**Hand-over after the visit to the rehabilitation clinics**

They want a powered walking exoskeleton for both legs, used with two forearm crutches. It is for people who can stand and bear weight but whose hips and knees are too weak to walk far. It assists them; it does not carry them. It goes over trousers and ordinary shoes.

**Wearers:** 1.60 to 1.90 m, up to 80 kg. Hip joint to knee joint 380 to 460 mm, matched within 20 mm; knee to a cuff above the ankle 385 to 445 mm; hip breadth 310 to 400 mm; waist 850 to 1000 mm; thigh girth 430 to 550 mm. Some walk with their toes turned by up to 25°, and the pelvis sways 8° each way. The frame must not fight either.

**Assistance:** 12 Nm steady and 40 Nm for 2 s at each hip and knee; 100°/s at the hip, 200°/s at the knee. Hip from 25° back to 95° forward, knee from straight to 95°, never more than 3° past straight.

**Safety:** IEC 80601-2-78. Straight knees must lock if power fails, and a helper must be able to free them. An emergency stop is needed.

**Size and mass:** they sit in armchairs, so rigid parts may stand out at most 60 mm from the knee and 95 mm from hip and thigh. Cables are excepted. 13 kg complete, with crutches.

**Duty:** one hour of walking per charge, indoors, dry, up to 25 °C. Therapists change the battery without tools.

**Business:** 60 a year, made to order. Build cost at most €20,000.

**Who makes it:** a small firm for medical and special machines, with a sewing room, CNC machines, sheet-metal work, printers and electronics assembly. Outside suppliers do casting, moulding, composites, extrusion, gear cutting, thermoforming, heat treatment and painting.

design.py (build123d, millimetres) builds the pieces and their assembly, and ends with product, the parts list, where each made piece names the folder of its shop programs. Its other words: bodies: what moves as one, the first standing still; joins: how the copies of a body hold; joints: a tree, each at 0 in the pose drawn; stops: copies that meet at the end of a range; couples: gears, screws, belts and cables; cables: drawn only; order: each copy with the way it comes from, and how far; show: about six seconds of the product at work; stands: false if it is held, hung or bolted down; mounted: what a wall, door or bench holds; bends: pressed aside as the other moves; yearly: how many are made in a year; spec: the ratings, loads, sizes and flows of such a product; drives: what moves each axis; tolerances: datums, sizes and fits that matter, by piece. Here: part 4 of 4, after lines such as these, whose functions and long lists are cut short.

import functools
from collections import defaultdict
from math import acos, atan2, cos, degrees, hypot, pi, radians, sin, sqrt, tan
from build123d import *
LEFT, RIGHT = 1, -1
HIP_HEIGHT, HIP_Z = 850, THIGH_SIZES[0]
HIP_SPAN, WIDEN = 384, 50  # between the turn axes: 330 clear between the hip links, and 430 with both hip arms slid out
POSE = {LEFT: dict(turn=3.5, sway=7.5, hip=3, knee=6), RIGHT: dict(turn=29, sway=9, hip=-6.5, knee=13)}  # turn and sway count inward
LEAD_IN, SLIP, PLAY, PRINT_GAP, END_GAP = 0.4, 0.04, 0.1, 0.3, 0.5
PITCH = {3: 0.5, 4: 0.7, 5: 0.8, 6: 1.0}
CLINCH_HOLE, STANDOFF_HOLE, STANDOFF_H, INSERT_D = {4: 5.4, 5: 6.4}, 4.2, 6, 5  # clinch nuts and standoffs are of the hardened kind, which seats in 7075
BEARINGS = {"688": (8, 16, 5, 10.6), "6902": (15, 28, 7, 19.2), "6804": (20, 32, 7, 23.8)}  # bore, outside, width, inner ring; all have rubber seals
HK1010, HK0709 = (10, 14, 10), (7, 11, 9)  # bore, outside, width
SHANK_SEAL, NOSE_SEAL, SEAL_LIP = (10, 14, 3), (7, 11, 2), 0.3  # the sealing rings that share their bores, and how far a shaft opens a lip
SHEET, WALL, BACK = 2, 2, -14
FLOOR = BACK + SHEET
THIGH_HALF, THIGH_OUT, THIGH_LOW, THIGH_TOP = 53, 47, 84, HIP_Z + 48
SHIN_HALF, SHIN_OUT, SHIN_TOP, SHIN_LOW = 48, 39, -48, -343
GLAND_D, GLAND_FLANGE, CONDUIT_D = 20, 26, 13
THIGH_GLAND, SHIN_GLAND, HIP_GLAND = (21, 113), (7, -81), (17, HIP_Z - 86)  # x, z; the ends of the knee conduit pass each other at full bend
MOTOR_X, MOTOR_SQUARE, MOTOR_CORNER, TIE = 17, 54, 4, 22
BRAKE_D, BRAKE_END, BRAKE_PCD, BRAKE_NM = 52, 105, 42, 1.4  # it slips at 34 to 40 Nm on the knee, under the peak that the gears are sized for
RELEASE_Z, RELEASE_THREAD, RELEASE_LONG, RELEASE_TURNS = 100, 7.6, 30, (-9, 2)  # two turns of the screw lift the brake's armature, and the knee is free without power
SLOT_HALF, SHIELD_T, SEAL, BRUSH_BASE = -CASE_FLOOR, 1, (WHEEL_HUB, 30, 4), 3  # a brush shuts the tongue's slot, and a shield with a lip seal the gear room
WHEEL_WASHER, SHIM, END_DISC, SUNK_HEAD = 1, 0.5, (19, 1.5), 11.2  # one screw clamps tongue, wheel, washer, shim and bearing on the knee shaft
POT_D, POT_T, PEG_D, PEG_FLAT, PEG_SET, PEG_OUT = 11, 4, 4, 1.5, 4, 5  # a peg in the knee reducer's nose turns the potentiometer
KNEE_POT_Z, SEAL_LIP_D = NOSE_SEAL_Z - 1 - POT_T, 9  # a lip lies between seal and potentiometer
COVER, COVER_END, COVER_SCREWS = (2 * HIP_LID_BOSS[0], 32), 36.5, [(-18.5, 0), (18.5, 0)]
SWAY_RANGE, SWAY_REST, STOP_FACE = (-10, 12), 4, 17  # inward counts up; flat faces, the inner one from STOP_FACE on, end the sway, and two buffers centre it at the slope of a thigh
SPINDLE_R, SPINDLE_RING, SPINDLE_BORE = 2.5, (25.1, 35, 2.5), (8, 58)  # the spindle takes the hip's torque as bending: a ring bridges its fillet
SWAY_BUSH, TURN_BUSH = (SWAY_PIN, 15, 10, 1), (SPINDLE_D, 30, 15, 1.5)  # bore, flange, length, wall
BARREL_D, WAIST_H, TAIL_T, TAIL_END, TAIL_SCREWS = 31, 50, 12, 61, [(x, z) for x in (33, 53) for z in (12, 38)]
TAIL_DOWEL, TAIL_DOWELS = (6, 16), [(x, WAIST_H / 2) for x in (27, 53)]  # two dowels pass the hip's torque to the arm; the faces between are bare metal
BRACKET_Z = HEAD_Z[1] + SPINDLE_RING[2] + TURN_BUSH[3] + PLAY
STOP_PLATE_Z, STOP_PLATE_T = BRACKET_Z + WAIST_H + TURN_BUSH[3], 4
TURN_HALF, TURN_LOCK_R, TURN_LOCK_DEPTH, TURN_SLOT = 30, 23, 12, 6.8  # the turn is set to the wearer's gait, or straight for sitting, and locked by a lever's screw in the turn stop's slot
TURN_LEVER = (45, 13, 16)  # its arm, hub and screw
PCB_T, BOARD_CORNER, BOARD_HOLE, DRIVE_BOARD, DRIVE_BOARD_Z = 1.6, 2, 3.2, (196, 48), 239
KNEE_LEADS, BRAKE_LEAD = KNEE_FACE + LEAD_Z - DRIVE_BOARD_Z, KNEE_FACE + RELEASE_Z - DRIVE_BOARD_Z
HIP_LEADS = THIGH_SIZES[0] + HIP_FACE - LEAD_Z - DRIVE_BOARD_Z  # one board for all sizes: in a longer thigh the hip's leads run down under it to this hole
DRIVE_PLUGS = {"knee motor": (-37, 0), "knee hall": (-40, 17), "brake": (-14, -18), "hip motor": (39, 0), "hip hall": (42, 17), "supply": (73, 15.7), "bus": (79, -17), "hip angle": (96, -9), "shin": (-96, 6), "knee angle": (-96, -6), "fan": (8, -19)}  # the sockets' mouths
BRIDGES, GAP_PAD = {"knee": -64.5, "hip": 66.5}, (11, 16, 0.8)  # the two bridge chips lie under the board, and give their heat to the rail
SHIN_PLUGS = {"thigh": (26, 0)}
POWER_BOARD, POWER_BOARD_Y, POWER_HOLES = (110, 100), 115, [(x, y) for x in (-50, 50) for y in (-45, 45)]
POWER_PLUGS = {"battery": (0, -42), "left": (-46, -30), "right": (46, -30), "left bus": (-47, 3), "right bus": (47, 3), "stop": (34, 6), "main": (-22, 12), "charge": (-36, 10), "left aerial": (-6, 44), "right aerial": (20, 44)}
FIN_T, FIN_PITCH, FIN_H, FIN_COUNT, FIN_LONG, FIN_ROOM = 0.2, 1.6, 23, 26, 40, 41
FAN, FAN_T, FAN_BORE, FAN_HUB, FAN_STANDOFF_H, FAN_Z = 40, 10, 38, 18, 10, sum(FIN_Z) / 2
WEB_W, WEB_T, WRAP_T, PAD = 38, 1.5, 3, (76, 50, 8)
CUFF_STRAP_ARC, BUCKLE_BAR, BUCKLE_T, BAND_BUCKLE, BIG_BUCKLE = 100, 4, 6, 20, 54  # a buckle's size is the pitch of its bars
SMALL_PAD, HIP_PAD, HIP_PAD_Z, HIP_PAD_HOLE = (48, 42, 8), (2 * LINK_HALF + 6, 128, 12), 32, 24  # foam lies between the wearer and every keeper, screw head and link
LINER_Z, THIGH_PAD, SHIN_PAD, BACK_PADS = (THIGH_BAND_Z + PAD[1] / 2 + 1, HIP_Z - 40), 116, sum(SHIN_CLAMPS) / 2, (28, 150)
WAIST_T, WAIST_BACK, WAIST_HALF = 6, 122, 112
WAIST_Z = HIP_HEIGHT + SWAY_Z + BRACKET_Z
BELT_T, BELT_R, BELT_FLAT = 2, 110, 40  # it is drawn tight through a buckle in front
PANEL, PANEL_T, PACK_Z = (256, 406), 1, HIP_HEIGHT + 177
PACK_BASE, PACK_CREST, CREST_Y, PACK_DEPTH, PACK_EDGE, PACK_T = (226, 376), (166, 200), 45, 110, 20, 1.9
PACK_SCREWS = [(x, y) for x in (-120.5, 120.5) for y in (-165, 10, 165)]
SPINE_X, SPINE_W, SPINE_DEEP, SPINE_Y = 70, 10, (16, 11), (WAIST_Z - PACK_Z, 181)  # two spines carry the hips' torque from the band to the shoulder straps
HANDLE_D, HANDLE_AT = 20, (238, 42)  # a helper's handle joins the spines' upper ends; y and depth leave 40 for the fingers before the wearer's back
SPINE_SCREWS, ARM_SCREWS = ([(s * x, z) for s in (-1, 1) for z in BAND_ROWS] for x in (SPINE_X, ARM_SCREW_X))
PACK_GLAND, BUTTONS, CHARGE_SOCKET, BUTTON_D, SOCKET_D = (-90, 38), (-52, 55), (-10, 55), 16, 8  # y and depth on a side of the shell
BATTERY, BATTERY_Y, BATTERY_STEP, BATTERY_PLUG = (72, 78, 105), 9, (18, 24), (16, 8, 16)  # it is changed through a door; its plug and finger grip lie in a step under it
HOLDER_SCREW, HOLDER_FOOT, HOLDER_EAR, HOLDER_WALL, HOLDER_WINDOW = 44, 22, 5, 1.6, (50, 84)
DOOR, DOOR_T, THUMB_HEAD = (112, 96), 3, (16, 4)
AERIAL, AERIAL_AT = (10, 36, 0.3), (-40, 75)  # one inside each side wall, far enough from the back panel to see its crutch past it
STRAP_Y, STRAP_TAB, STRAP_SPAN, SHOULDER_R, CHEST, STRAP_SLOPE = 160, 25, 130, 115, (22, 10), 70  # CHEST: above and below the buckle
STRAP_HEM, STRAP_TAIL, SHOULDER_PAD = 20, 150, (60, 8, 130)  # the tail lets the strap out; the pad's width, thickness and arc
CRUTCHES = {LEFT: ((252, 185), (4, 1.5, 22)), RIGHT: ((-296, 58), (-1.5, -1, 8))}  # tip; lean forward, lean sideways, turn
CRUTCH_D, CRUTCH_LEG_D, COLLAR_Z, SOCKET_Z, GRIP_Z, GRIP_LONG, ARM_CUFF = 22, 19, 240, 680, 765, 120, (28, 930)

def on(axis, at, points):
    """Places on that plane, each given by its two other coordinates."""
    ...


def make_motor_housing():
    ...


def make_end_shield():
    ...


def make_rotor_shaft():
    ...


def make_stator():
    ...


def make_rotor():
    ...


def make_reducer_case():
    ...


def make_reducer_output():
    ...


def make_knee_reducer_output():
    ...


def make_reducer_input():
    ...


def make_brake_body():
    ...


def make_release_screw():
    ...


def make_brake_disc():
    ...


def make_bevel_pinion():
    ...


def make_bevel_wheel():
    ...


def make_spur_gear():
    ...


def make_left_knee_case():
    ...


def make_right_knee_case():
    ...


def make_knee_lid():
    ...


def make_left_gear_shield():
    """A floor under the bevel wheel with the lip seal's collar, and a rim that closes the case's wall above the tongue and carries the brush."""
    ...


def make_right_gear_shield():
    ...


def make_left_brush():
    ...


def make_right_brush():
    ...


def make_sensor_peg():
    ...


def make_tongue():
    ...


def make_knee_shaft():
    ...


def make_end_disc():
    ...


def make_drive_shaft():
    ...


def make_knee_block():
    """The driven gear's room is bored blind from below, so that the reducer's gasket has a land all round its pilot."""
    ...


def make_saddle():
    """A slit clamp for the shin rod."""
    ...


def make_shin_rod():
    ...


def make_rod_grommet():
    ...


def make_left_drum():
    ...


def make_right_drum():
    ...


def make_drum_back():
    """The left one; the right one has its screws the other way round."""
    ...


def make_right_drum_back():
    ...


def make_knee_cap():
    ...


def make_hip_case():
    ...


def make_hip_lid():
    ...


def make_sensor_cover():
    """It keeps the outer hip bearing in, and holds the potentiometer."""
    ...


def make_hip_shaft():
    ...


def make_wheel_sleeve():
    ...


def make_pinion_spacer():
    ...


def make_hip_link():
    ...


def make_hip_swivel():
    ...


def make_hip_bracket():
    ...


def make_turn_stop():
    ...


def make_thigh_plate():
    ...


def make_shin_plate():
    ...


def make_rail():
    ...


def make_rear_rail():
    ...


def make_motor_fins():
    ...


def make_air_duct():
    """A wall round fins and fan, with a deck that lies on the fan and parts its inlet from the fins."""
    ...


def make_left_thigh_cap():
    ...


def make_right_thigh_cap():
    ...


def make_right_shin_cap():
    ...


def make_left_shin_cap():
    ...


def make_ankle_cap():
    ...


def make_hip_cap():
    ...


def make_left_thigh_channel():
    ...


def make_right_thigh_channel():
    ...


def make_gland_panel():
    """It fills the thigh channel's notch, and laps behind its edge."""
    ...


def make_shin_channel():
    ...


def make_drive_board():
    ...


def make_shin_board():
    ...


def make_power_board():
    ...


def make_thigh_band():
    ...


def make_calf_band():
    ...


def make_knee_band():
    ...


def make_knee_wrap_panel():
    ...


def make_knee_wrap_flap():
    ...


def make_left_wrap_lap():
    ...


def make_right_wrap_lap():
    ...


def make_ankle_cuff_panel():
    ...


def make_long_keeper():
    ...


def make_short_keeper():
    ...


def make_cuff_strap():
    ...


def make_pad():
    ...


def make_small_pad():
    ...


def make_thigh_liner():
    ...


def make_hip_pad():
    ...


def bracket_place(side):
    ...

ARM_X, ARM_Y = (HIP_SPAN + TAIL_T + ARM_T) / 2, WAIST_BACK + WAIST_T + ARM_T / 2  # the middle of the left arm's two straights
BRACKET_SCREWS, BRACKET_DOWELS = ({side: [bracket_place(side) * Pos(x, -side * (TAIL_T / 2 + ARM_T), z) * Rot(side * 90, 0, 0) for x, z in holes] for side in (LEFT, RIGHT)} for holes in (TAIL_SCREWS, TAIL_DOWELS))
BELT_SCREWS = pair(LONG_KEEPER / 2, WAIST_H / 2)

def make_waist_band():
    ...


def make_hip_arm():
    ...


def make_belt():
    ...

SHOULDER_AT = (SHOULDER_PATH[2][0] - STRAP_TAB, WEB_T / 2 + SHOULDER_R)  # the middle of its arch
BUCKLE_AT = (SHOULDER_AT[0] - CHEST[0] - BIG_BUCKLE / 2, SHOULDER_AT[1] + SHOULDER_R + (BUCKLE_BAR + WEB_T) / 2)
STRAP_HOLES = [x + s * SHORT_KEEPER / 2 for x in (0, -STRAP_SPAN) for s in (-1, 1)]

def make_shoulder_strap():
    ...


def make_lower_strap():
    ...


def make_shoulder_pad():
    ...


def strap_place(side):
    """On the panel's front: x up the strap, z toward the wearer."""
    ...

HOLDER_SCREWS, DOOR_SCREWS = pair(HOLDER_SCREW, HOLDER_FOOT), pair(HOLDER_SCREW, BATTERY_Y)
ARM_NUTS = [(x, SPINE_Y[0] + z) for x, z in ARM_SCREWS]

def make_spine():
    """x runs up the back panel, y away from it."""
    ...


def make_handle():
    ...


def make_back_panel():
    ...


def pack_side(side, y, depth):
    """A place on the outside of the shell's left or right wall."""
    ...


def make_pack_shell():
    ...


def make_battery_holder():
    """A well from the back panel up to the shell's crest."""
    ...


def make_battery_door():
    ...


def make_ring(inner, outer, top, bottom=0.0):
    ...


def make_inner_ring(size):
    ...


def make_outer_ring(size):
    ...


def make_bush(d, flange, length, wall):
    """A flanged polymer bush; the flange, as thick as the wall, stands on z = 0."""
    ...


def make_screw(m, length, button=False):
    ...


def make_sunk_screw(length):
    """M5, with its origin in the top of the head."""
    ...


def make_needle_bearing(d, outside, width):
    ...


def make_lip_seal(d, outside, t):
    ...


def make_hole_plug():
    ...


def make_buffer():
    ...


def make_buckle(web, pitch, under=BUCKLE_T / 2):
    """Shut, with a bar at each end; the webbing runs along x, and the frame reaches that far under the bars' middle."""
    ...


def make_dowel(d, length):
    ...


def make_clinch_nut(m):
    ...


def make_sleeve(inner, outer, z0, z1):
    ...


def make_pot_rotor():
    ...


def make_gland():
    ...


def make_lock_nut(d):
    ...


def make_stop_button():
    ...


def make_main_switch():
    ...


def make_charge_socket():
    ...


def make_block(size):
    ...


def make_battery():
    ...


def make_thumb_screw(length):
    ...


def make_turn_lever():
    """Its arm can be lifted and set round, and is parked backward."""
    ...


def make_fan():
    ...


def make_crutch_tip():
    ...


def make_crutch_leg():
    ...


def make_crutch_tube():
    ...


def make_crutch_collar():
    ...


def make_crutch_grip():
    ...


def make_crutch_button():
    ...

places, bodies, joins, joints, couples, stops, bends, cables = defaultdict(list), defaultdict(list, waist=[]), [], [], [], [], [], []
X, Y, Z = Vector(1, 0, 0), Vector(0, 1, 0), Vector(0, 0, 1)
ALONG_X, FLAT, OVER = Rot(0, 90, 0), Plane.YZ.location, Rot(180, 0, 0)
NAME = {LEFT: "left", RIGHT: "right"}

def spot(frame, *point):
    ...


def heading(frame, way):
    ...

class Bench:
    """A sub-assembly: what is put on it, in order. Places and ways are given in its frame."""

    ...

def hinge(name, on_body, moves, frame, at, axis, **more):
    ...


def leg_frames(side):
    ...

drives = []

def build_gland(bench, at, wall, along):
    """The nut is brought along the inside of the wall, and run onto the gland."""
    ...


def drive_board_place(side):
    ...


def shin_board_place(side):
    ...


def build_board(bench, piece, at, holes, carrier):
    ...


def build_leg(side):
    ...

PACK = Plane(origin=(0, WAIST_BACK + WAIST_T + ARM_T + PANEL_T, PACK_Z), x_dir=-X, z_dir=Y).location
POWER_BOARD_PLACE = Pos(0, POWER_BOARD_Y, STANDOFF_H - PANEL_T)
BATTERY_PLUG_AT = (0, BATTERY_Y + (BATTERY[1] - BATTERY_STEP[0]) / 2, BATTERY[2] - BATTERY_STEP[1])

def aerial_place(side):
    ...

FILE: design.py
def build_backpack(main):
    pack = Bench("back panel", PACK, "waist")
    panel = pack.put("Back panel", Pos(0, 0, -PANEL_T))
    pack.drive_in("Clinch nut", on("-Z", -PANEL_T, PACK_SCREWS + HOLDER_SCREWS), join=(panel, "press"))
    pack.drive_in("Clinch nut M5", on("+Z", 0, ARM_NUTS), join=(panel, "press"))
    build_board(pack, "Power board", POWER_BOARD_PLACE, POWER_HOLES, panel)
    for side in (LEFT, RIGHT):
        at = strap_place(side)
        pack.put("Spine", Plane(origin=(-side * SPINE_X - SPINE_W / 2, 0, 0), x_dir=Y, z_dir=X).location, Z)
        holders = pack.put("Short keeper", [at * Pos(x, 0, WEB_T) for x in (0, -STRAP_SPAN)], -Z)
        buckle = pack.put("Strap buckle", at * Pos(BUCKLE_AT[0], 0, BUCKLE_AT[1]), -Z)
        edge_on = at * Rot(90, 0, 0)
        strap = pack.put("Shoulder strap", edge_on * Pos(0, 0, -WEB_W / 2), "threaded", join=(buckle, "sew"))
        pack.put("Lower strap", edge_on * Pos(0, 0, -WEB_W / 2), "threaded")  # its tail is drawn tight through the buckle's adjuster
        pack.drive_in("Button screw M4x10", [at * Pos(x, 0, WEB_T + SHEET) for x in STRAP_HOLES], 30)
        for holder, x in zip(holders, (0, -STRAP_SPAN)):
            pack.put("Small pad", at * Pos(x, 0, WEB_T + SHEET), [-15 * Z, -side * 80 * X], join=(holder, "glue"))
        pack.put("Shoulder pad", edge_on * Pos(*SHOULDER_AT, -SHOULDER_PAD[0] / 2), [-20 * Y, -side * 80 * X], join=(strap, "glue"))
    pack.put("Handle", Pos(0, *HANDLE_AT) * ALONG_X, Z)
    for side in (LEFT, RIGHT):
        pack.drive_in("Button screw M5x22", on("+X" if side > 0 else "-X", side * (SPINE_X + SPINE_W / 2), [HANDLE_AT]))
    pack.put("Pad", [Pos(0, y, -PANEL_T - PAD[2]) for y in BACK_PADS], -Z, join=(panel, "glue"))
    main.take(pack, Y)
    clamps = [main.drive_in("Button screw M5x22", on("-Y", WAIST_BACK, points), 30) for points in (SPINE_SCREWS, ARM_SCREWS)]
    fitted = Bench("backpack", PACK, "waist")
    fitted.steps = main.steps
    holder = Bench("battery holder", PACK, "waist")
    well = holder.put("Battery holder", Pos(0, BATTERY_Y))
    holder.drive_in("Insert", on("+Z", PACK_DEPTH, DOOR_SCREWS), join=(well, "press"))
    fitted.take(holder, Z)
    fitted.drive_in("Button screw M4x8", on("+Z", HOLDER_EAR, HOLDER_SCREWS))
    lid = Bench("pack shell", PACK, "waist")
    shell = lid.put("Pack shell", Location())
    for side in (LEFT, RIGHT):
        lid.drive_in("Aerial", [aerial_place(side)], 40, join=(shell, "glue"))
        build_gland(lid, pack_side(side, *PACK_GLAND), PACK_T, Y)
    for piece, nut, side, where in (("Stop button", "Button nut", RIGHT, BUTTONS), ("Main switch", "Button nut", LEFT, BUTTONS), ("Charge socket", "Socket nut", LEFT, CHARGE_SOCKET)):
        at = pack_side(side, *where)
        lid.drive_in(piece, [at])
        lid.put(nut, at * Pos(0, 0, -PACK_T), -Vector(heading(at, Z)), 40)
    fitted.take(lid, Z)
    fitted.drive_in("Washer M4", on("+Z", PACK_T, PACK_SCREWS))
    fitted.drive_in("Button screw M4x6", on("+Z", PACK_T + 0.8, PACK_SCREWS))
    fitted.unit([("Battery", Pos(0, BATTERY_Y), "waist"), ("Battery plug", Pos(*BATTERY_PLUG_AT), "waist")], Z)
    door = Bench("battery door", PACK * Pos(0, BATTERY_Y, PACK_DEPTH + PACK_T), "waist")
    pad = door.put("Small pad", Pos(0, -BATTERY_STEP[0] / 2, -SMALL_PAD[2]))  # presses the battery to the panel
    door.put("Battery door", Location(), Z, join=(pad, "glue"))
    fitted.take(door, Z)
    fitted.drive_in("Thumb screw", on("+Z", PACK_DEPTH + PACK_T + DOOR_T, DOOR_SCREWS))
    return clamps


def build_robot():
    main = Bench("robot", Pos(0, 0, WAIST_Z), "waist")
    bar = main.put("Waist band", Plane.XZ.offset(-WAIST_BACK - WAIST_T).location)
    arms = {side: main.put("Hip arm", at, Y, body=f"{NAME[side]} width") for side, at in ((LEFT, Location()), (RIGHT, Pos(0, 0, WAIST_H) * Rot(0, 180, 0)))}
    spine_screws, arm_screws = build_backpack(main)
    for side in (LEFT, RIGHT):
        n, at = NAME[side], bracket_place(side)
        joints.append({"name": f"{n} width", "type": "slide", "on": "waist", "moves": f"{n} width", "at": spot(main.frame, side * SPINE_X, ARM_Y, WAIST_H / 2), "axis": [side, 0, 0],
                       "range": [0, WIDEN], "holds_by": [arms[side], bar]})
        stops.extend({"joint": f"{n} width", "at": end, "between": [arms[side], screws[-1 if side == LEFT else 0]]} for end, screws in ((0, arm_screws), (WIDEN, spine_screws)))
        arm = Bench("robot", main.frame, f"{n} width")
        arm.steps = main.steps
        bracket = arm.put("Hip bracket", at, Z)
        arm.drive_in("Dowel 6x16", [place * Pos(0, 0, -TAIL_DOWEL[1]) for place in BRACKET_DOWELS[side]], join=(bracket, "press"))
        arm.drive_in("Button screw M5x16", BRACKET_SCREWS[side])
        for end in on("+Z", WAIST_H, [(0, 0)]) + on("-Z", 0, [(0, 0)]):
            arm.drive_in("Turn bush", [at * end], join=(bracket, "press"))
        turn_frame, lock = leg_frames(side)[0], at * Pos(TURN_LOCK_R, 0, WAIST_H)
        hung = Bench("robot", turn_frame, f"{n} swivel")
        hung.steps = main.steps
        hung.take(build_leg(side), [-60 * Z, 400 * X])
        under = arm.put("Lock shim", lock, Z)
        stop = hung.put("Turn stop", Pos(0, 0, STOP_PLATE_Z) * Rot(0, 0, 90 - 90 * side), Z)
        hung.drive_in("Large washer", [Pos(0, 0, STOP_PLATE_Z + STOP_PLATE_T)])
        hung.drive_in("Button screw M6x12", [Pos(0, 0, STOP_PLATE_Z + STOP_PLATE_T + 2)])
        arm.put("Washer M6", lock * Pos(0, 0, TURN_BUSH[3] + STOP_PLATE_T), Z)
        screw = arm.put("Turn lever", lock * Pos(0, 0, TURN_BUSH[3] + STOP_PLATE_T + 1.6), Z)
        hinge(f"{n} turn", f"{n} width", f"{n} swivel", turn_frame, (0, 0, BRACKET_Z + WAIST_H / 2), -side * Z, range=[s * TURN_HALF - POSE[side]["turn"] for s in (-1, 1)], holds_by=[stop, under])
        if side == RIGHT:
            joints[-1]["after"] = {"left hip": 15}
        stops.extend({"joint": f"{n} turn", "at": end, "between": [stop, screw]} for end in joints[-1]["range"])
    inside = lambda y: Plane(origin=(0, y, WAIST_H / 2), x_dir=X, z_dir=-Y).location
    holder = main.put("Long keeper", inside(WAIST_BACK - BELT_T), -Y)
    belt = main.put("Belt", Location(), "threaded")
    main.drive_in("Button screw M4x10", on("-Y", WAIST_BACK - BELT_T - SHEET, BELT_SCREWS), 30)
    main.put("Pad", inside(WAIST_BACK - BELT_T - SHEET), -Y, 30, join=(holder, "glue"))
    main.put("Belt buckle", inside(WAIST_BACK - 2 * BELT_R - BUCKLE_T / 2), -Y, join=(belt, "sew"))
    for side, (tip, angles) in CRUTCHES.items():
        crutch = Bench("robot", Pos(*tip, 15 * sin(radians(hypot(*angles[:2])))) * Rot(*angles), "waist")
        crutch.steps = main.steps
        *_, grip = crutch.unit([(f"Crutch {part}", Location(), "waist") for part in ("tip", "leg", "collar", "tube", "grip")], side * X, 300)
        crutch.drive_in("Crutch button", on("-Y", -GRIP_LONG, [(0, GRIP_Z)]), 30, join=(grip, "press"))
    return main.steps


order = build_robot()
CHAIN = ("width", "turn", "sway", "hip", "knee", "release", "drive shaft", "hip output", "knee output", "hip rotor", "knee rotor")
joints.sort(key=lambda joint: CHAIN.index(joint["name"].partition(" ")[2]))
couples.sort(key=lambda couple: CHAIN.index(couple["follows"].partition(" ")[2]))

# Rails
#   29.6 V  battery, 6 Ah -> power board: 30 A fuse, precharge, relay, 15 A fuse a leg -> 1.5 mm2 pair in each hip conduit -> drive board; 4 A walking, 17 A a leg for 2 s
#           150 of its 178 Wh are used: 75 minutes of walking. A suppressor diode on each board takes surges; above 35 V the bridges brake into the windings.
#   33.6 V  outside charger, 2 A -> charge socket -> power board: 3 A fuse, blocking diode -> battery
#   READY   1 A fuse -> main switch -> stop button -> the power board's arming switch -> precharge and relay coil
#   RUN     READY -> a switch that closes 0.1 s after the relay -> a core in each hip conduit. It enables both step-downs of each drive board,
#           so the precharge fills only capacitors: 0.9 mF through 47 ohm, to 95 % in 0.13 s. Without it each drive board, on its own, lets its brake close.
#   12 V    step-down on each drive board, 0.1 A: the bridges' gate supply
#   5 V     step-down on each drive board, 0.52 A: fan, Hall sensors and, through the knee conduit, the shin board
#   3.3 V   regulator on each drive and shin board, 0.1 A, and a step-down on the power board, 0.5 A: controllers, radios, CAN, gyros, potentiometers
# Loads and inputs
#   hip and knee motors   3.1 A, 10 A for 2 s   one DRV8332 bridge each (8 A, 13 A peak) with a two-way shunt amplifier, 3 x 0.5 mm2 through the board to an MR30 plug
#   Hall sensors, NTC     5 V                   inputs of the drive board, 6 cores beside the phases; they start the fan at 32 C, and cut the torque back from 48 C at the frame
#   knee brake            24 V 0.42 A           1 A fuse and two switches in series on the drive board; pulsed down to 1.5 W once it has lifted; it locks without power
#   fan                   5 V 0.22 A            a switch on the drive board, 2 cores behind the brake to a JST SH plug, which doesn't fit the brake's GH socket
#   potentiometers        3.3 V                 drive board, 3 cores from the hip's sensor cover and 3 from the knee block; a broken core reads out of range
#   main switch           normally open         feeds the power board's controller and the stop button
#   stop button           normally closed       breaks READY and RUN; the controller arms again only on a fresh command, and only if the rail has fallen, which proves the relay
#   crutch buttons        radio                 two receivers on the power board, each with a coaxial lead to its aerial; either one hears both buttons. The right button starts,
#                                               steps and sits. The left one, a lost signal or a flat battery ends the step under power, and the brakes close on straight knees
#   buzzer                3.3 V                 power board: mode, fault, lost signal and low battery, ten minutes before the cut-off
#   CAN                   shin board - drive board - power board (service plug) - drive board - shin board; its screen is grounded at the power board only
# The three boards get a conformal coat.
RED, BLACK, GREY = "red plastic", "black rubber", "grey plastic"


def cable(d, finish, *runs):
    """Each run is a body, a frame, and points with headings in that frame."""
    through = [[body, spot(frame, *point), heading(frame, Vector(way).normalized())] for body, frame, *stations in runs for point, way in stations]
    cables.append({"d": d, "finish": finish, "through": through})


def plug(plugs, name, way, height=2.5, aside=0, sunk=0):
    x, y = plugs[name]
    return (x + sunk, y + aside, PCB_T + height), way


# The hip conduits arch over the front of the thigh housings: points on the waist, then on the thigh (outward, forward, up)
HIP_CONDUIT = {LEFT: ([((190, 176, 948), (1, -0.45, 0.2)), ((226, 90, 966), (0, -1, 0.05)), ((230, -30, 956), (-0.2, -1, -0.4))], [((16, 112, 360), (0, 0, -1))]),
               RIGHT: ([((-190, 176, 948), (-1, -0.45, 0.2)), ((-232, 90, 966), (0, -1, 0.05)), ((-230, -30, 956), (0.35, -1, -0.4))], [((22, 108, 360), (0, 0, -1))])}
KNEE_LOOP = {LEFT: (40, 172, 28), RIGHT: (100, 152, 48)}  # the crest of each knee conduit (outward, backward, up)
for side in (LEFT, RIGHT):
    thigh, shin = f"{NAME[side]} thigh", f"{NAME[side]} shin"
    _, _, thigh_frame, shin_frame = leg_frames(side)
    back = lambda *stations: [((x, side * y, z), (u, side * v, w)) for (x, y, z), (u, v, w) in stations]
    pack_gland, pcb = PACK * pack_side(side, *PACK_GLAND), thigh_frame * drive_board_place(side)
    round_waist, down_front = HIP_CONDUIT[side]
    cable(CONDUIT_D, BLACK, ("waist", pack_gland, ((0, 0, -4), Z), ((0, 0, 6), Z)), ("waist", Location(), *round_waist),
          (thigh, thigh_frame, *back(*(((x, -y, z), (u, -v, w)) for (x, y, z), (u, v, w) in down_front), *(((HIP_GLAND[0], -THIGH_HALF - out, HIP_GLAND[1]), (0, 1, 0)) for out in (6, -4)))))
    cable(CONDUIT_D, BLACK, (thigh, thigh_frame, *back(*(((THIGH_GLAND[0], THIGH_HALF + out, THIGH_GLAND[1]), (0, 1, 0)) for out in (-4, 6)), (KNEE_LOOP[side], (0, 0, -1)))),
          (shin, shin_frame, *back(*(((SHIN_GLAND[0], SHIN_HALF + out, SHIN_GLAND[1]), (0, -1, 0)) for out in (6, -4)))))
    for joint, x, s in (("knee", KNEE_LEADS, -1), ("hip", HIP_LEADS, 1)):
        cable(3.2, BLACK, (thigh, pcb, ((x, 0, -9.5), Z), ((x, 0, -2), Z), plug(DRIVE_PLUGS, f"{joint} motor", s * X, 3)))
        cable(1.8, GREY, (thigh, pcb, ((x, 3, -9.5), Z), ((x, 3, 0), Z), ((x + 4 * s, 9, 7), (s, 1.3, 0)), plug(DRIVE_PLUGS, f"{joint} hall", s * X)))
    cable(1.6, RED, (thigh, pcb, ((BRAKE_LEAD - 4, -4, -7.5), Z), ((BRAKE_LEAD - 11, -4, -3), -X), ((KNEE_LEADS + 2, -4, 1), Z), ((KNEE_LEADS + 9, -8, 8), (1, -0.4, 0)), ((BRAKE_LEAD - 7, -14, 5.5), -Y), plug(DRIVE_PLUGS, "brake", -X)))
    fan_x, behind = MOTOR_X - FAN_HUB / 2, FLOOR + 1
    for finish, s in ((RED, -0.5), (BLACK, 0.5)):
        z = FAN_Z + s
        cable(0.8, finish, (thigh, thigh_frame, *back(((fan_x, MOTOR_SQUARE / 2 + FAN_STANDOFF_H, z), (-1, -0.8, 0)), ((MOTOR_X - FIN_ROOM / 2, 30, z), (-1, 0, 0)), ((behind + 2, 30, z), (-1, 0, 0)),
                                                      ((behind, 28, z), (0, -1, 0)), ((behind, -34, z + 2), (0, -1, 0.3)), ((behind + 3, -41 + s, FAN_Z + 14), (1, 0, 1)))),
              (thigh, pcb, plug(DRIVE_PLUGS, "fan", -X, aside=2 * s)))
    entry = HIP_GLAND[1] - DRIVE_BOARD_Z
    for finish, y, end in ((BLACK, 2.5, plug(DRIVE_PLUGS, "supply", X, 3, 2.5, 5)), (RED, 0, plug(DRIVE_PLUGS, "supply", X, 3, -2.5, 5)), (GREY, -2.5, plug(DRIVE_PLUGS, "bus", X))):
        cable(2.1, finish, (thigh, pcb, ((entry, y, 16), -Z), ((entry + 6, 3.5 * y + 2, 9), (1, y / 3, -0.4)), end))
    cable(1.6, GREY, (thigh, thigh_frame, *back(((COVER_END, -4, HIP_Z), (1, -0.3, -0.3)), ((COVER_END + 4, -11, HIP_Z - 6), (0, -1, -0.6)), ((36, -34, HIP_Z - 20), (-0.5, -0.5, -0.8)))), (thigh, pcb, plug(DRIVE_PLUGS, "hip angle", -X)))
    cable(1.6, GREY, (thigh, thigh_frame, *back(((MOTOR_X, -4, KNEE_POT_Z), (0, -0.3, -1)), ((MOTOR_X, -14, 92.5), (0, -1, 0.1)), ((MOTOR_X + side * 5, -37, 114), (0, 0, 1)))), (thigh, pcb, plug(DRIVE_PLUGS, "knee angle", X)))
    cable(2.4, GREY, (thigh, thigh_frame, *back(((THIGH_GLAND[0], THIGH_HALF - 4, THIGH_GLAND[1]), (0, -1, 0)), ((27, 22, 105), (0.2, -1, -0.2)), ((28, -14, 103), (-0.2, -1, 0.1)), ((MOTOR_X - side * 5, -39, 116), (0, 0, 1)))), (thigh, pcb, plug(DRIVE_PLUGS, "shin", X)))
    pcb = shin_frame * shin_board_place(side)
    cable(2.4, GREY, (shin, shin_frame, *back(((SHIN_GLAND[0], SHIN_HALF - 4, SHIN_GLAND[1]), (0, -1, 0)))), (shin, pcb, plug(SHIN_PLUGS, "thigh", -X)))
    pcb, n = PACK * POWER_BOARD_PLACE, NAME[side]
    for k, (finish, start) in enumerate(((RED, plug(POWER_PLUGS, n, Z, 8, 2.5)), (BLACK, plug(POWER_PLUGS, n, Z, 8, -2.5)), (GREY, plug(POWER_PLUGS, f"{n} bus", Z, 5)))):
        cable(2.1, finish, ("waist", pcb, start), ("waist", PACK, ((-side * 88, 40, 21 + 3 * k), -Y), ((-side * 80, -70, 24 + 3 * k), (side * 0.2, -1, 0.1))), ("waist", pack_gland, ((0, 2.5 * k - 2.5, -4), Z)))
    cable(1.1, GREY, ("waist", PACK * aerial_place(side), ((0, 0, AERIAL[2]), Z)), ("waist", PACK, ((-side * 74, -20, 78), Y), ((-side * 50, 90, 66), (side * 0.3, 1, -0.4))),
          ("waist", pcb, plug(POWER_PLUGS, f"{n} aerial", -Z, 2)))
pcb = PACK * POWER_BOARD_PLACE
for finish, x in ((RED, -3.6), (BLACK, 3.6)):
    (u, v, w), _ = plug(POWER_PLUGS, "battery", -Z, 12)
    cable(3.4, finish, ("waist", PACK * Pos(*BATTERY_PLUG_AT), ((x, BATTERY_PLUG[1] / 2, 10), Y)), ("waist", pcb, ((u + x, v, w), -Z)))
for name, side, where, back, (x, z) in (("stop", RIGHT, BUTTONS, 26, (54, 53)), ("main", LEFT, BUTTONS, 26, (-46, 53)), ("charge", LEFT, CHARGE_SOCKET, 13, (-62, 46))):
    for finish, s in ((RED, -1), (BLACK, 1)):
        cable(1.4, finish, ("waist", PACK * pack_side(side, *where), ((0, 2 * s, -back), -Z)), ("waist", PACK, ((x + s, where[0] + 24, z), Y), ((x + s, 70, z), Y)), ("waist", pcb, plug(POWER_PLUGS, name, -Z, 5, s)))


def stride(swinging, hip, knee, other_hip, other_knee):
    angles = {swinging: dict(hip=hip, knee=knee), -swinging: dict(hip=other_hip, knee=other_knee)}
    return {f"{NAME[side]} {joint}": angle - POSE[side][joint] for side in angles for joint, angle in angles[side].items()}


show = [{"move": {f"{NAME[side]} {joint}": rest - POSE[side][joint] for side in POSE for joint, rest in (("turn", 0), ("sway", SWAY_REST))}, "seconds": 0.5}]
for side in (RIGHT, LEFT, RIGHT, LEFT):
    show += [{"move": stride(side, 30, 65, -4, 2), "seconds": 0.7}, {"move": stride(side, 22, 4, -14, 8), "seconds": 0.6}]
show += [{"move": {f"{NAME[side]} {joint}": 0 for side in POSE for joint in POSE[side]}, "seconds": 0.7}]


def copies(name, piece):
    return [at * piece for at in places[name]]


if __name__ == "__main__":
    assembly = Compound(children=[
        *copies("Left knee case", make_left_knee_case()),  # Left knee case
        *copies("Right knee case", make_right_knee_case()),  # Right knee case
        *copies("Tongue", make_tongue()),  # Tongue
        *copies("Spine", make_spine()),  # Spine
        *copies("Hip link", make_hip_link()),  # Hip link
        *copies("Hip bracket", make_hip_bracket()),  # Hip bracket
        *copies("Motor housing", make_motor_housing()),  # Motor housing
        *copies("End shield", make_end_shield()),  # End shield
        *copies("Hip case", make_hip_case()),  # Hip case
        *copies("Hip lid", make_hip_lid()),  # Hip lid
        *copies("Sensor cover", make_sensor_cover()),  # Sensor cover
        *copies("Knee block", make_knee_block()),  # Knee block
        *copies("Knee lid", make_knee_lid()),  # Knee lid
        *copies("Saddle", make_saddle()),  # Saddle
        *copies("Shin rod", make_shin_rod()),  # Shin rod
        *copies("Wheel sleeve", make_wheel_sleeve()),  # Wheel sleeve
        *copies("Handle", make_handle()),  # Handle
        *copies("Rail", make_rail()),  # Rail
        *copies("Rear rail", make_rear_rail()),  # Rear rail
        *copies("Motor fins", make_motor_fins()),  # Motor fins
        *copies("Long keeper", make_long_keeper()),  # Long keeper
        *copies("Short keeper", make_short_keeper()),  # Short keeper
        *copies("Thigh plate", make_thigh_plate()),  # Thigh plate
        *copies("Shin plate", make_shin_plate()),  # Shin plate
        *copies("Waist band", make_waist_band()),  # Waist band
        *copies("Hip arm", make_hip_arm()),  # Hip arm
        *copies("Back panel", make_back_panel()),  # Back panel
        *copies("Rotor shaft", make_rotor_shaft()),  # Rotor shaft
        *copies("Hip shaft", make_hip_shaft()),  # Hip shaft
        *copies("Knee shaft", make_knee_shaft()),  # Knee shaft
        *copies("Hip swivel", make_hip_swivel()),  # Hip swivel
        *copies("Pinion spacer", make_pinion_spacer()),  # Pinion spacer
        *copies("End disc", make_end_disc()),  # End disc
        *copies("Spur gear", make_spur_gear()),  # Spur gear
        *copies("Drive shaft", make_drive_shaft()),  # Drive shaft
        *copies("Turn stop", make_turn_stop()),  # Turn stop
        *copies("Sensor peg", make_sensor_peg()),  # Sensor peg
        *copies("Hip cap", make_hip_cap()),  # Hip cap
        *copies("Left thigh cap", make_left_thigh_cap()),  # Left thigh cap
        *copies("Right thigh cap", make_right_thigh_cap()),  # Right thigh cap
        *copies("Left shin cap", make_left_shin_cap()),  # Left shin cap
        *copies("Right shin cap", make_right_shin_cap()),  # Right shin cap
        *copies("Ankle cap", make_ankle_cap()),  # Ankle cap
        *copies("Gland panel", make_gland_panel()),  # Gland panel
        *copies("Knee cap", make_knee_cap()),  # Knee cap
        *copies("Left drum", make_left_drum()),  # Left drum
        *copies("Right drum", make_right_drum()),  # Right drum
        *copies("Drum back", make_drum_back()),  # Drum back
        *copies("Right drum back", make_right_drum_back()),  # Right drum back
        *copies("Left gear shield", make_left_gear_shield()),  # Left gear shield
        *copies("Right gear shield", make_right_gear_shield()),  # Right gear shield
        *copies("Battery holder", make_battery_holder()),  # Battery holder
        *copies("Air duct", make_air_duct()),  # Air duct
        *copies("Left thigh channel", make_left_thigh_channel()),  # Left thigh channel
        *copies("Right thigh channel", make_right_thigh_channel()),  # Right thigh channel
        *copies("Shin channel", make_shin_channel()),  # Shin channel
        *copies("Pack shell", make_pack_shell()),  # Pack shell
        *copies("Battery door", make_battery_door()),  # Battery door
        *copies("Thigh band", make_thigh_band()),  # Thigh band
        *copies("Knee band", make_knee_band()),  # Knee band
        *copies("Calf band", make_calf_band()),  # Calf band
        *copies("Knee wrap panel", make_knee_wrap_panel()),  # Knee wrap panel
        *copies("Knee wrap flap", make_knee_wrap_flap()),  # Knee wrap flap
        *copies("Left wrap lap", make_left_wrap_lap()),  # Left wrap lap
        *copies("Right wrap lap", make_right_wrap_lap()),  # Right wrap lap
        *copies("Ankle cuff panel", make_ankle_cuff_panel()),  # Ankle cuff panel
        *copies("Belt", make_belt()),  # Belt
        *copies("Shoulder strap", make_shoulder_strap()),  # Shoulder strap
        *copies("Lower strap", make_lower_strap()),  # Lower strap
        *copies("Cuff strap", make_cuff_strap()),  # Cuff strap
        *copies("Pad", make_pad()),  # Pad
        *copies("Small pad", make_small_pad()),  # Small pad
        *copies("Hip pad", make_hip_pad()),  # Hip pad
        *copies("Thigh liner", make_thigh_liner()),  # Thigh liner
        *copies("Shoulder pad", make_shoulder_pad()),  # Shoulder pad
        *copies("Rod grommet", make_rod_grommet()),  # Rod grommet
        *copies("Drive board", make_drive_board()),  # Drive board
        *copies("Shin board", make_shin_board()),  # Shin board
        *copies("Power board", make_power_board()),  # Power board
        *copies("Battery", make_battery()),  # Battery
        *copies("Battery plug", make_block(BATTERY_PLUG)),  # Battery plug
        *copies("Thumb screw", make_thumb_screw(10)),  # Thumb screw
        *copies("Aerial", make_block(AERIAL)),  # Aerial
        *copies("Fan", make_fan()),  # Fan
        *copies("Band buckle", make_buckle(WEB_W, BAND_BUCKLE, under=1)),  # Band buckle
        *copies("Belt buckle", make_buckle(WAIST_H, BIG_BUCKLE)),  # Belt buckle
        *copies("Strap buckle", make_buckle(WEB_W, BIG_BUCKLE)),  # Strap buckle
        *copies("Bearing 6804 inner", make_inner_ring("6804")),  # Bearing 6804 inner
        *copies("Bearing 6804 outer", make_outer_ring("6804")),  # Bearing 6804 outer
        *copies("Bearing 688 inner", make_inner_ring("688")),  # Bearing 688 inner
        *copies("Bearing 688 outer", make_outer_ring("688")),  # Bearing 688 outer
        *copies("Bearing 6902 inner", make_inner_ring("6902")),  # Bearing 6902 inner
        *copies("Bearing 6902 outer", make_outer_ring("6902")),  # Bearing 6902 outer
        *copies("Bevel pinion", make_bevel_pinion()),  # Bevel pinion
        *copies("Bevel wheel", make_bevel_wheel()),  # Bevel wheel
        *copies("Brake body", make_brake_body()),  # Brake body
        *copies("Brake disc", make_brake_disc()),  # Brake disc
        *copies("Release screw", make_release_screw()),  # Release screw
        *copies("Left brush", make_left_brush()),  # Left brush
        *copies("Right brush", make_right_brush()),  # Right brush
        *copies("Button nut", make_lock_nut(BUTTON_D)),  # Button nut
        *copies("Button screw M3x6", make_screw(3, 6, button=True)),  # Button screw M3x6
        *copies("Button screw M3x8", make_screw(3, 8, button=True)),  # Button screw M3x8
        *copies("Button screw M3x16", make_screw(3, 16, button=True)),  # Button screw M3x16
        *copies("Button screw M3x20", make_screw(3, 20, button=True)),  # Button screw M3x20
        *copies("Button screw M4x10", make_screw(4, 10, button=True)),  # Button screw M4x10
        *copies("Button screw M4x6", make_screw(4, 6, button=True)),  # Button screw M4x6
        *copies("Button screw M4x8", make_screw(4, 8, button=True)),  # Button screw M4x8
        *copies("Button screw M5x16", make_screw(5, 16, button=True)),  # Button screw M5x16
        *copies("Button screw M5x22", make_screw(5, 22, button=True)),  # Button screw M5x22
        *copies("Button screw M6x12", make_screw(6, 12, button=True)),  # Button screw M6x12
        *copies("Cap screw M3x10", make_screw(3, 10)),  # Cap screw M3x10
        *copies("Cap screw M4x100", make_screw(4, 100)),  # Cap screw M4x100
        *copies("Cap screw M4x12", make_screw(4, 12)),  # Cap screw M4x12
        *copies("Cap screw M5x20", make_screw(5, 20)),  # Cap screw M5x20
        *copies("Sunk screw M5x12", make_sunk_screw(12)),  # Sunk screw M5x12
        *copies("Charge socket", make_charge_socket()),  # Charge socket
        *copies("Clinch nut", make_clinch_nut(4)),  # Clinch nut
        *copies("Clinch nut M5", make_clinch_nut(5)),  # Clinch nut M5
        *copies("Conduit gland", make_gland()),  # Conduit gland
        *copies("Crutch collar", make_crutch_collar()),  # Crutch collar
        *copies("Crutch grip", make_crutch_grip()),  # Crutch grip
        *copies("Crutch leg", make_crutch_leg()),  # Crutch leg
        *copies("Crutch button", make_crutch_button()),  # Crutch button
        *copies("Crutch tip", make_crutch_tip()),  # Crutch tip
        *copies("Crutch tube", make_crutch_tube()),  # Crutch tube
        *copies("Dowel 3x10", make_dowel(3, 10)),  # Dowel 3x10
        *copies("Dowel 4x12", make_dowel(4, 12)),  # Dowel 4x12
        *copies("Dowel 4x24", make_dowel(4, 24)),  # Dowel 4x24
        *copies("Dowel 6x16", make_dowel(*TAIL_DOWEL)),  # Dowel 6x16
        *copies("Dowel 6x20", make_dowel(6, 20)),  # Dowel 6x20
        *copies("Dowel 8x50", make_dowel(8, 50)),  # Dowel 8x50
        *copies("Gap pad", make_block(GAP_PAD)),  # Gap pad
        *copies("Gear washer", make_ring(12.1, 19, 1)),  # Gear washer
        *copies("Hole plug", make_hole_plug()),  # Hole plug
        *copies("Gland nut", make_lock_nut(GLAND_D)),  # Gland nut
        *copies("Insert", make_sleeve(4, INSERT_D, -6, 0)),  # Insert
        *copies("Large washer", make_ring(6.6, 22, 2)),  # Large washer
        *copies("Lip seal", make_lip_seal(*SEAL)),  # Lip seal
        *copies("Shank seal", make_lip_seal(*SHANK_SEAL)),  # Shank seal
        *copies("Nose seal", make_lip_seal(*NOSE_SEAL)),  # Nose seal
        *copies("Lock shim", make_ring(6.1, 12, TURN_BUSH[3])),  # Lock shim
        *copies("Main switch", make_main_switch()),  # Main switch
        *copies("Needle bearing", make_needle_bearing(*HK1010)),  # Needle bearing
        *copies("Nose bearing", make_needle_bearing(*HK0709)),  # Nose bearing
        *copies("Potentiometer body", make_ring(6 + PLAY, POT_D, POT_T)),  # Potentiometer body
        *copies("Potentiometer rotor", make_pot_rotor()),  # Potentiometer rotor
        *copies("Reducer case", make_reducer_case()),  # Reducer case
        *copies("Reducer input", make_reducer_input()),  # Reducer input
        *copies("Reducer output", make_reducer_output()),  # Reducer output
        *copies("Knee reducer output", make_knee_reducer_output()),  # Knee reducer output
        *copies("Rotor", make_rotor()),  # Rotor
        *copies("Shim", make_ring(15.1, 18, SHIM)),  # Shim
        *copies("Socket nut", make_lock_nut(SOCKET_D)),  # Socket nut
        *copies("Standoff", make_sleeve(3, STANDOFF_HOLE, 0, STANDOFF_H)),  # Standoff
        *copies("Fan standoff", make_sleeve(3, STANDOFF_HOLE, 0, FAN_STANDOFF_H)),  # Fan standoff
        *copies("Spindle ring", make_ring(*SPINDLE_RING)),  # Spindle ring
        *copies("Stator", make_stator()),  # Stator
        *copies("Stop button", make_stop_button()),  # Stop button
        *copies("Sway bush", make_bush(*SWAY_BUSH)),  # Sway bush
        *copies("Sway buffer", make_buffer()),  # Sway buffer
        *copies("Thrust washer", make_ring(10.2, 18, 1)),  # Thrust washer
        *copies("Turn bush", make_bush(*TURN_BUSH)),  # Turn bush
        *copies("Turn lever", make_turn_lever()),  # Turn lever
        *copies("Washer M4", make_ring(4.3, 9, 0.8)),  # Washer M4
        *copies("Washer M6", make_ring(6.4, 12, 1.6)),  # Washer M6
        *copies("Wheel washer", make_ring(15.1, 21, WHEEL_WASHER)),  # Wheel washer
    ])

WHITE, BLACK_AL, SILVER = "white paint", "#1c1c1e paint", "aluminium"

MADE = {
    ("aluminium 7075-T6", SILVER): ["Left knee case", "Right knee case", "Tongue", "Spine", "Rear rail"],
    ("aluminium 7075-T6", BLACK_AL): ["Hip link", "Hip swivel", "Hip bracket", "Waist band", "Hip arm"],
    ("aluminium 6061-T6", SILVER): ["Motor housing", "End shield", "Hip case", "Hip lid", "Sensor cover", "Knee block", "Knee lid", "Saddle", "Shin rod", "Wheel sleeve", "Handle"],
    ("aluminium 5052-H32", SILVER): ["Rail", "Long keeper", "Short keeper"],
    ("aluminium 7075-T6", WHITE): ["Thigh plate", "Shin plate"],
    ("aluminium 5052-H32", BLACK_AL): ["Back panel"],
    ("aluminium 1050-H14", SILVER): ["Motor fins"],
    ("alloy steel 42CrMo4", "blackened steel"): ["Rotor shaft", "Hip shaft", "Knee shaft", "Pinion spacer", "End disc"],
    ("case-hardening steel 16MnCr5", "steel"): ["Spur gear", "Drive shaft"],
    ("wear steel 450 HB", "blackened steel"): ["Turn stop"],
    ("stainless steel 303", "stainless steel"): ["Sensor peg"],
    ("PA12", WHITE): ["Hip cap", "Left thigh cap", "Right thigh cap", "Left shin cap", "Right shin cap", "Ankle cap", "Gland panel", "Knee cap"],
    ("PA12", "black plastic"): ["Left drum", "Right drum", "Drum back", "Right drum back", "Left gear shield", "Right gear shield", "Battery holder", "Air duct"],
    ("ABS", "white plastic"): ["Left thigh channel", "Right thigh channel", "Shin channel"],
    ("ABS", "black plastic"): ["Pack shell", "Battery door"],
    ("fabric", "white fabric"): ["Thigh band", "Knee band", "Calf band"],
    ("fabric", "black fabric"): ["Knee wrap panel", "Knee wrap flap", "Left wrap lap", "Right wrap lap", "Ankle cuff panel", "Cuff strap", "Belt", "Shoulder strap", "Lower strap"],
    ("foam", "light grey foam"): ["Pad", "Small pad", "Thigh liner"],
    ("foam", "black foam"): ["Hip pad", "Shoulder pad"],
    ("silicone", "white rubber"): ["Rod grommet"],
    ("FR4", "green"): ["Drive board", "Shin board", "Power board"],
}
pieces = {name: {"folder": name.lower().replace(" ", "_"), "material": material, "finish": finish} for (material, finish), names in MADE.items() for name in names}


def bought(name, finish, material, grams, *threads):
    return {"bought": name, "finish": finish, "material": material, "grams": grams, **({"threads": list(threads)} if threads else {})}


def thread(male, d, pitch, z0, z1):
    return {"male": male, "d": d, "pitch": pitch, "from": [0, 0, z0], "to": [0, 0, z1]}


MOTOR_KIT = "frameless brushless motor 50 x 26 with Hall sensors and thermistor, 36 V 90 W, 0.62 Nm, 2 Nm peak"
REDUCER = "planetary reducer 54 mm, 10:1, 8 Nm, 24 Nm peak, shaft to order: 8 mm hexagon with a hardened 7 h6 nose"
BRAKE = f"spring-applied brake 52 x 14, {BRAKE_NM} Nm, 24 V 10 W, with screw release"
PACK_CELLS = "lithium-ion battery pack 29.6 V 6 Ah, 16 cells in a hard case, with protection circuit, thermistor, XT60 socket and plug"
POT = "rotary potentiometer 11 mm, 10 kOhm, 4 mm D bore"
CRUTCH, VIOLET = "forearm crutch, adjustable", "#6a66dc plastic"
STANDARD = {"Cap screw": "ISO4762", "Button screw": "ISO7380", "Sunk screw": "ISO10642", "Dowel": "ISO2338"}
pieces |= {name: {"bought": f"{STANDARD[kind]} {size}", "finish": "stainless steel"} for name in places for kind, _, size in [name.rpartition(" ")] if kind in STANDARD}
pieces |= {f"Bearing {size} {ring}": {"bought": f"BEARING {size}"} for size in BEARINGS for ring in ("inner", "outer")}
pieces |= {
    "Dowel 6x20": bought("dowel pin ISO 8734 6 x 20, hardened", "steel", "bearing steel 100Cr6", 4.4), "Dowel 8x50": bought("dowel pin ISO 8734 8 x 50, hardened", "steel", "bearing steel 100Cr6", 20),
    "Washer M4": {"bought": "ISO7089 M4", "finish": "stainless steel"}, "Washer M6": {"bought": "ISO7089 M6", "finish": "stainless steel"}, "Charge socket": {"bought": "JACK 5.5x2.1"},
    "Insert": {"bought": "INSERT M4x6"}, "Clinch nut": {"bought": "CLINCH M4"}, "Clinch nut M5": {"bought": "CLINCH M5"}, "Standoff": {"bought": f"STANDOFF M3x{STANDOFF_H}"},
    "Fan standoff": {"bought": f"STANDOFF M3x{FAN_STANDOFF_H}"},
    "Stator": bought(MOTOR_KIT, "copper", "steel", 205), "Rotor": bought(MOTOR_KIT, "dark grey steel", "steel", 100),
    "Reducer case": bought(REDUCER, "black anodised aluminium", "aluminium", 290), "Reducer input": bought(REDUCER, "steel", "steel", 15),
    "Reducer output": bought(REDUCER, "steel", "steel", 80), "Knee reducer output": bought(REDUCER, "steel", "steel", 89),
    "Brake body": bought(BRAKE, "zinc steel", "steel", 165, {**thread(False, 5, PITCH[5], 0, 0), "from": [BRAKE_D / 2, 0, RELEASE_Z], "to": [BRAKE_D / 2 - RELEASE_THREAD, 0, RELEASE_Z]}),
    "Brake disc": bought(BRAKE, "dark grey steel", "steel", 15),
    "Release screw": bought(f"D-ring screw M5 x {RELEASE_LONG}, cone point, with a locking patch", "white plastic", "stainless steel 304", 7, thread(True, 5, PITCH[5], 0, -RELEASE_LONG)),
    "Bevel pinion": bought("bevel gear module 1.5, 15 teeth, case-hardened to 60 HRC, 8 D9 hexagon bore", "steel", "case-hardening steel 16MnCr5", 20),
    "Bevel wheel": bought("bevel gear module 1.5, 36 teeth, case-hardened to 60 HRC, 17 mm hexagon bore", "steel", "case-hardening steel 16MnCr5", 90),
    "Needle bearing": bought("needle bearing HK1010, 10 x 14 x 10", "steel", "steel", 4),
    "Nose bearing": bought("needle bearing HK0709, 7 x 11 x 9", "steel", "steel", 2.6),
    "Shank seal": bought("sealing ring G 10 x 14 x 3, NBR", "black rubber", "rubber", 0.5), "Nose seal": bought("sealing ring G 7 x 11 x 2, NBR", "black rubber", "rubber", 0.3),
    "Lip seal": bought("shaft seal 24 x 30 x 4, NBR", "black rubber", "rubber", 1.5),
    **{f"{hand} brush": {**bought("strip brush, 20 mm nylon bristles, cut to 85", "black plastic", "PA6", 2), "flexible": True} for hand in ("Left", "Right")},
    "Sway buffer": bought("polyurethane spring 8 x 13, 90 Shore A", "black rubber", "rubber", 0.8),
    "Band buckle": bought("ladder buckle 38 mm", "white plastic", "acetal (POM)", 5),
    "Strap buckle": bought("side-release buckle 38 mm with ladder adjuster", "black plastic", "acetal (POM)", 18),
    "Belt buckle": bought("side-release buckle 50 mm with ladder adjuster", "black plastic", "acetal (POM)", 24),
    "Thrust washer": bought("thrust washer 10 x 18 x 1, bronze", "bronze", "bronze", 1.5),
    "Gear washer": bought("thrust washer 12 x 19 x 1, bronze", "bronze", "bronze", 1.5),
    "Fan": bought("axial fan 40 x 40 x 10, 5 V 1.1 W, 16 m3/h, 70 Pa, IP55", "black plastic", "PBT-GF30", 16),
    "Aerial": bought("adhesive dipole aerial 2.4 GHz, 36 x 10, on a coaxial lead with a U.FL plug", "black plastic", "plastic", 0.3),
    "Thumb screw": bought("thumb screw M4 x 10", "black plastic", "stainless steel 304", 3, thread(True, 4, PITCH[4], 0, -10)),
    "Hole plug": bought("silicone rubber blanking plug for an 8 mm hole", "white rubber", "rubber", 0.3),
    "Spindle ring": bought("support ring 25 x 35 x 2.5", "blackened steel", "steel", 9),
    "Gap pad": bought("thermal gap pad 11 x 16 x 0.8, self-adhesive, 5 W/mK", "grey rubber", "silicone", 0.4),
    "Shim": bought("shim ring 15 x 18 x 0.5", "steel", "steel", 0.3),
    "Wheel washer": bought("shim ring DIN 988, 15 x 21 x 1", "steel", "steel", 1.3),
    "Lock shim": bought("shim ring DIN 988, 6 x 12 x 1.5", "steel", "steel", 1),
    "Large washer": bought("washer DIN 440, 6.6 x 22 x 2", "blackened steel", "steel", 5.4),
    "Sway bush": bought("flanged polymer bush 8 x 10 x 11", "dark grey plastic", "PA6-GF30", 0.6),
    "Turn bush": bought("flanged polymer bush 20 x 23 x 16.5", "dark grey plastic", "PA6-GF30", 3),
    "Turn lever": bought(f"adjustable clamping lever {TURN_LEVER[0]} mm, M6 x {TURN_LEVER[2]}", "black plastic", "steel", 32, thread(True, 6, PITCH[6], 0, -TURN_LEVER[2])),
    "Potentiometer body": bought(POT, "blue plastic", "PBT-GF30", 1), "Potentiometer rotor": bought(POT, "white plastic", "acetal (POM)", 0.1),
    "Conduit gland": bought("conduit gland M20 x 1.5 for 13 mm conduit, with strain relief", "white plastic", "PA6", 4, thread(True, GLAND_D, 1.5, 0, -7)),
    "Gland nut": bought("lock nut M20 x 1.5", "white plastic", "PA6", 1, thread(False, GLAND_D, 1.5, 0, -4)),
    "Stop button": bought("emergency stop button 16 mm, latching, normally closed, 36 V 3 A", "red plastic", "PA6", 18, thread(True, BUTTON_D, 1, 0, -10)),
    "Main switch": bought("push button switch 16 mm, latching, normally open, 36 V 2 A", "stainless steel", "stainless steel 304", 14, thread(True, BUTTON_D, 1, 0, -10)),
    "Socket nut": bought("lock nut M8 x 1", "nickel", "brass", 2, thread(False, SOCKET_D, 1, 0, -4)),
    "Button nut": bought("lock nut M16 x 1", "black plastic", "PA6", 1, thread(False, BUTTON_D, 1, 0, -4)),
    "Battery": bought(PACK_CELLS, "#2c4f9e plastic", "plastic", 890), "Battery plug": bought(PACK_CELLS, "yellow plastic", "PA6", 4),
    "Crutch tip": bought(CRUTCH, "#5560d8 rubber", "rubber", 28), "Crutch leg": bought(CRUTCH, SILVER, "aluminium", 70), "Crutch tube": bought(CRUTCH, SILVER, "aluminium", 120),
    "Crutch collar": bought(CRUTCH, VIOLET, "PP", 9), "Crutch grip": bought(CRUTCH, VIOLET, "PP", 230),
    "Crutch button": bought("radio push button 24 mm, 2.4 GHz, with its coin cell", "#b3122e plastic", "PC", 8),
}

product = {
    "name": "Lower-limb walking exoskeleton with forearm crutches",
    "yearly": 60,
    "pieces": pieces,
    "bodies": dict(bodies),
    "joins": joins,
    "joints": joints,
    "stops": stops,
    "bends": bends,
    "couples": couples,
    "drives": drives,
    "cables": cables,
    "order": order,
    "tolerances": {"together": [["Hip arm", "Hip bracket"]]},  # their dowel holes are reamed through both, and they stay a pair
    "show": show,
    "stands": False,
    "mounted": ["Waist band-1", "Crutch grip-1", "Crutch grip-2"],
    # The drives assist a wearer of up to 80 kg who bears weight on legs and crutches; they do not carry one who cannot.
    "spec": {"grams": 15000, "volts": 29.6, "watts": 119, "run_hours": 1,
             "loads": [{"joint": drive["joint"], "newton_metres": drive["peak"]} for drive in drives]},
}
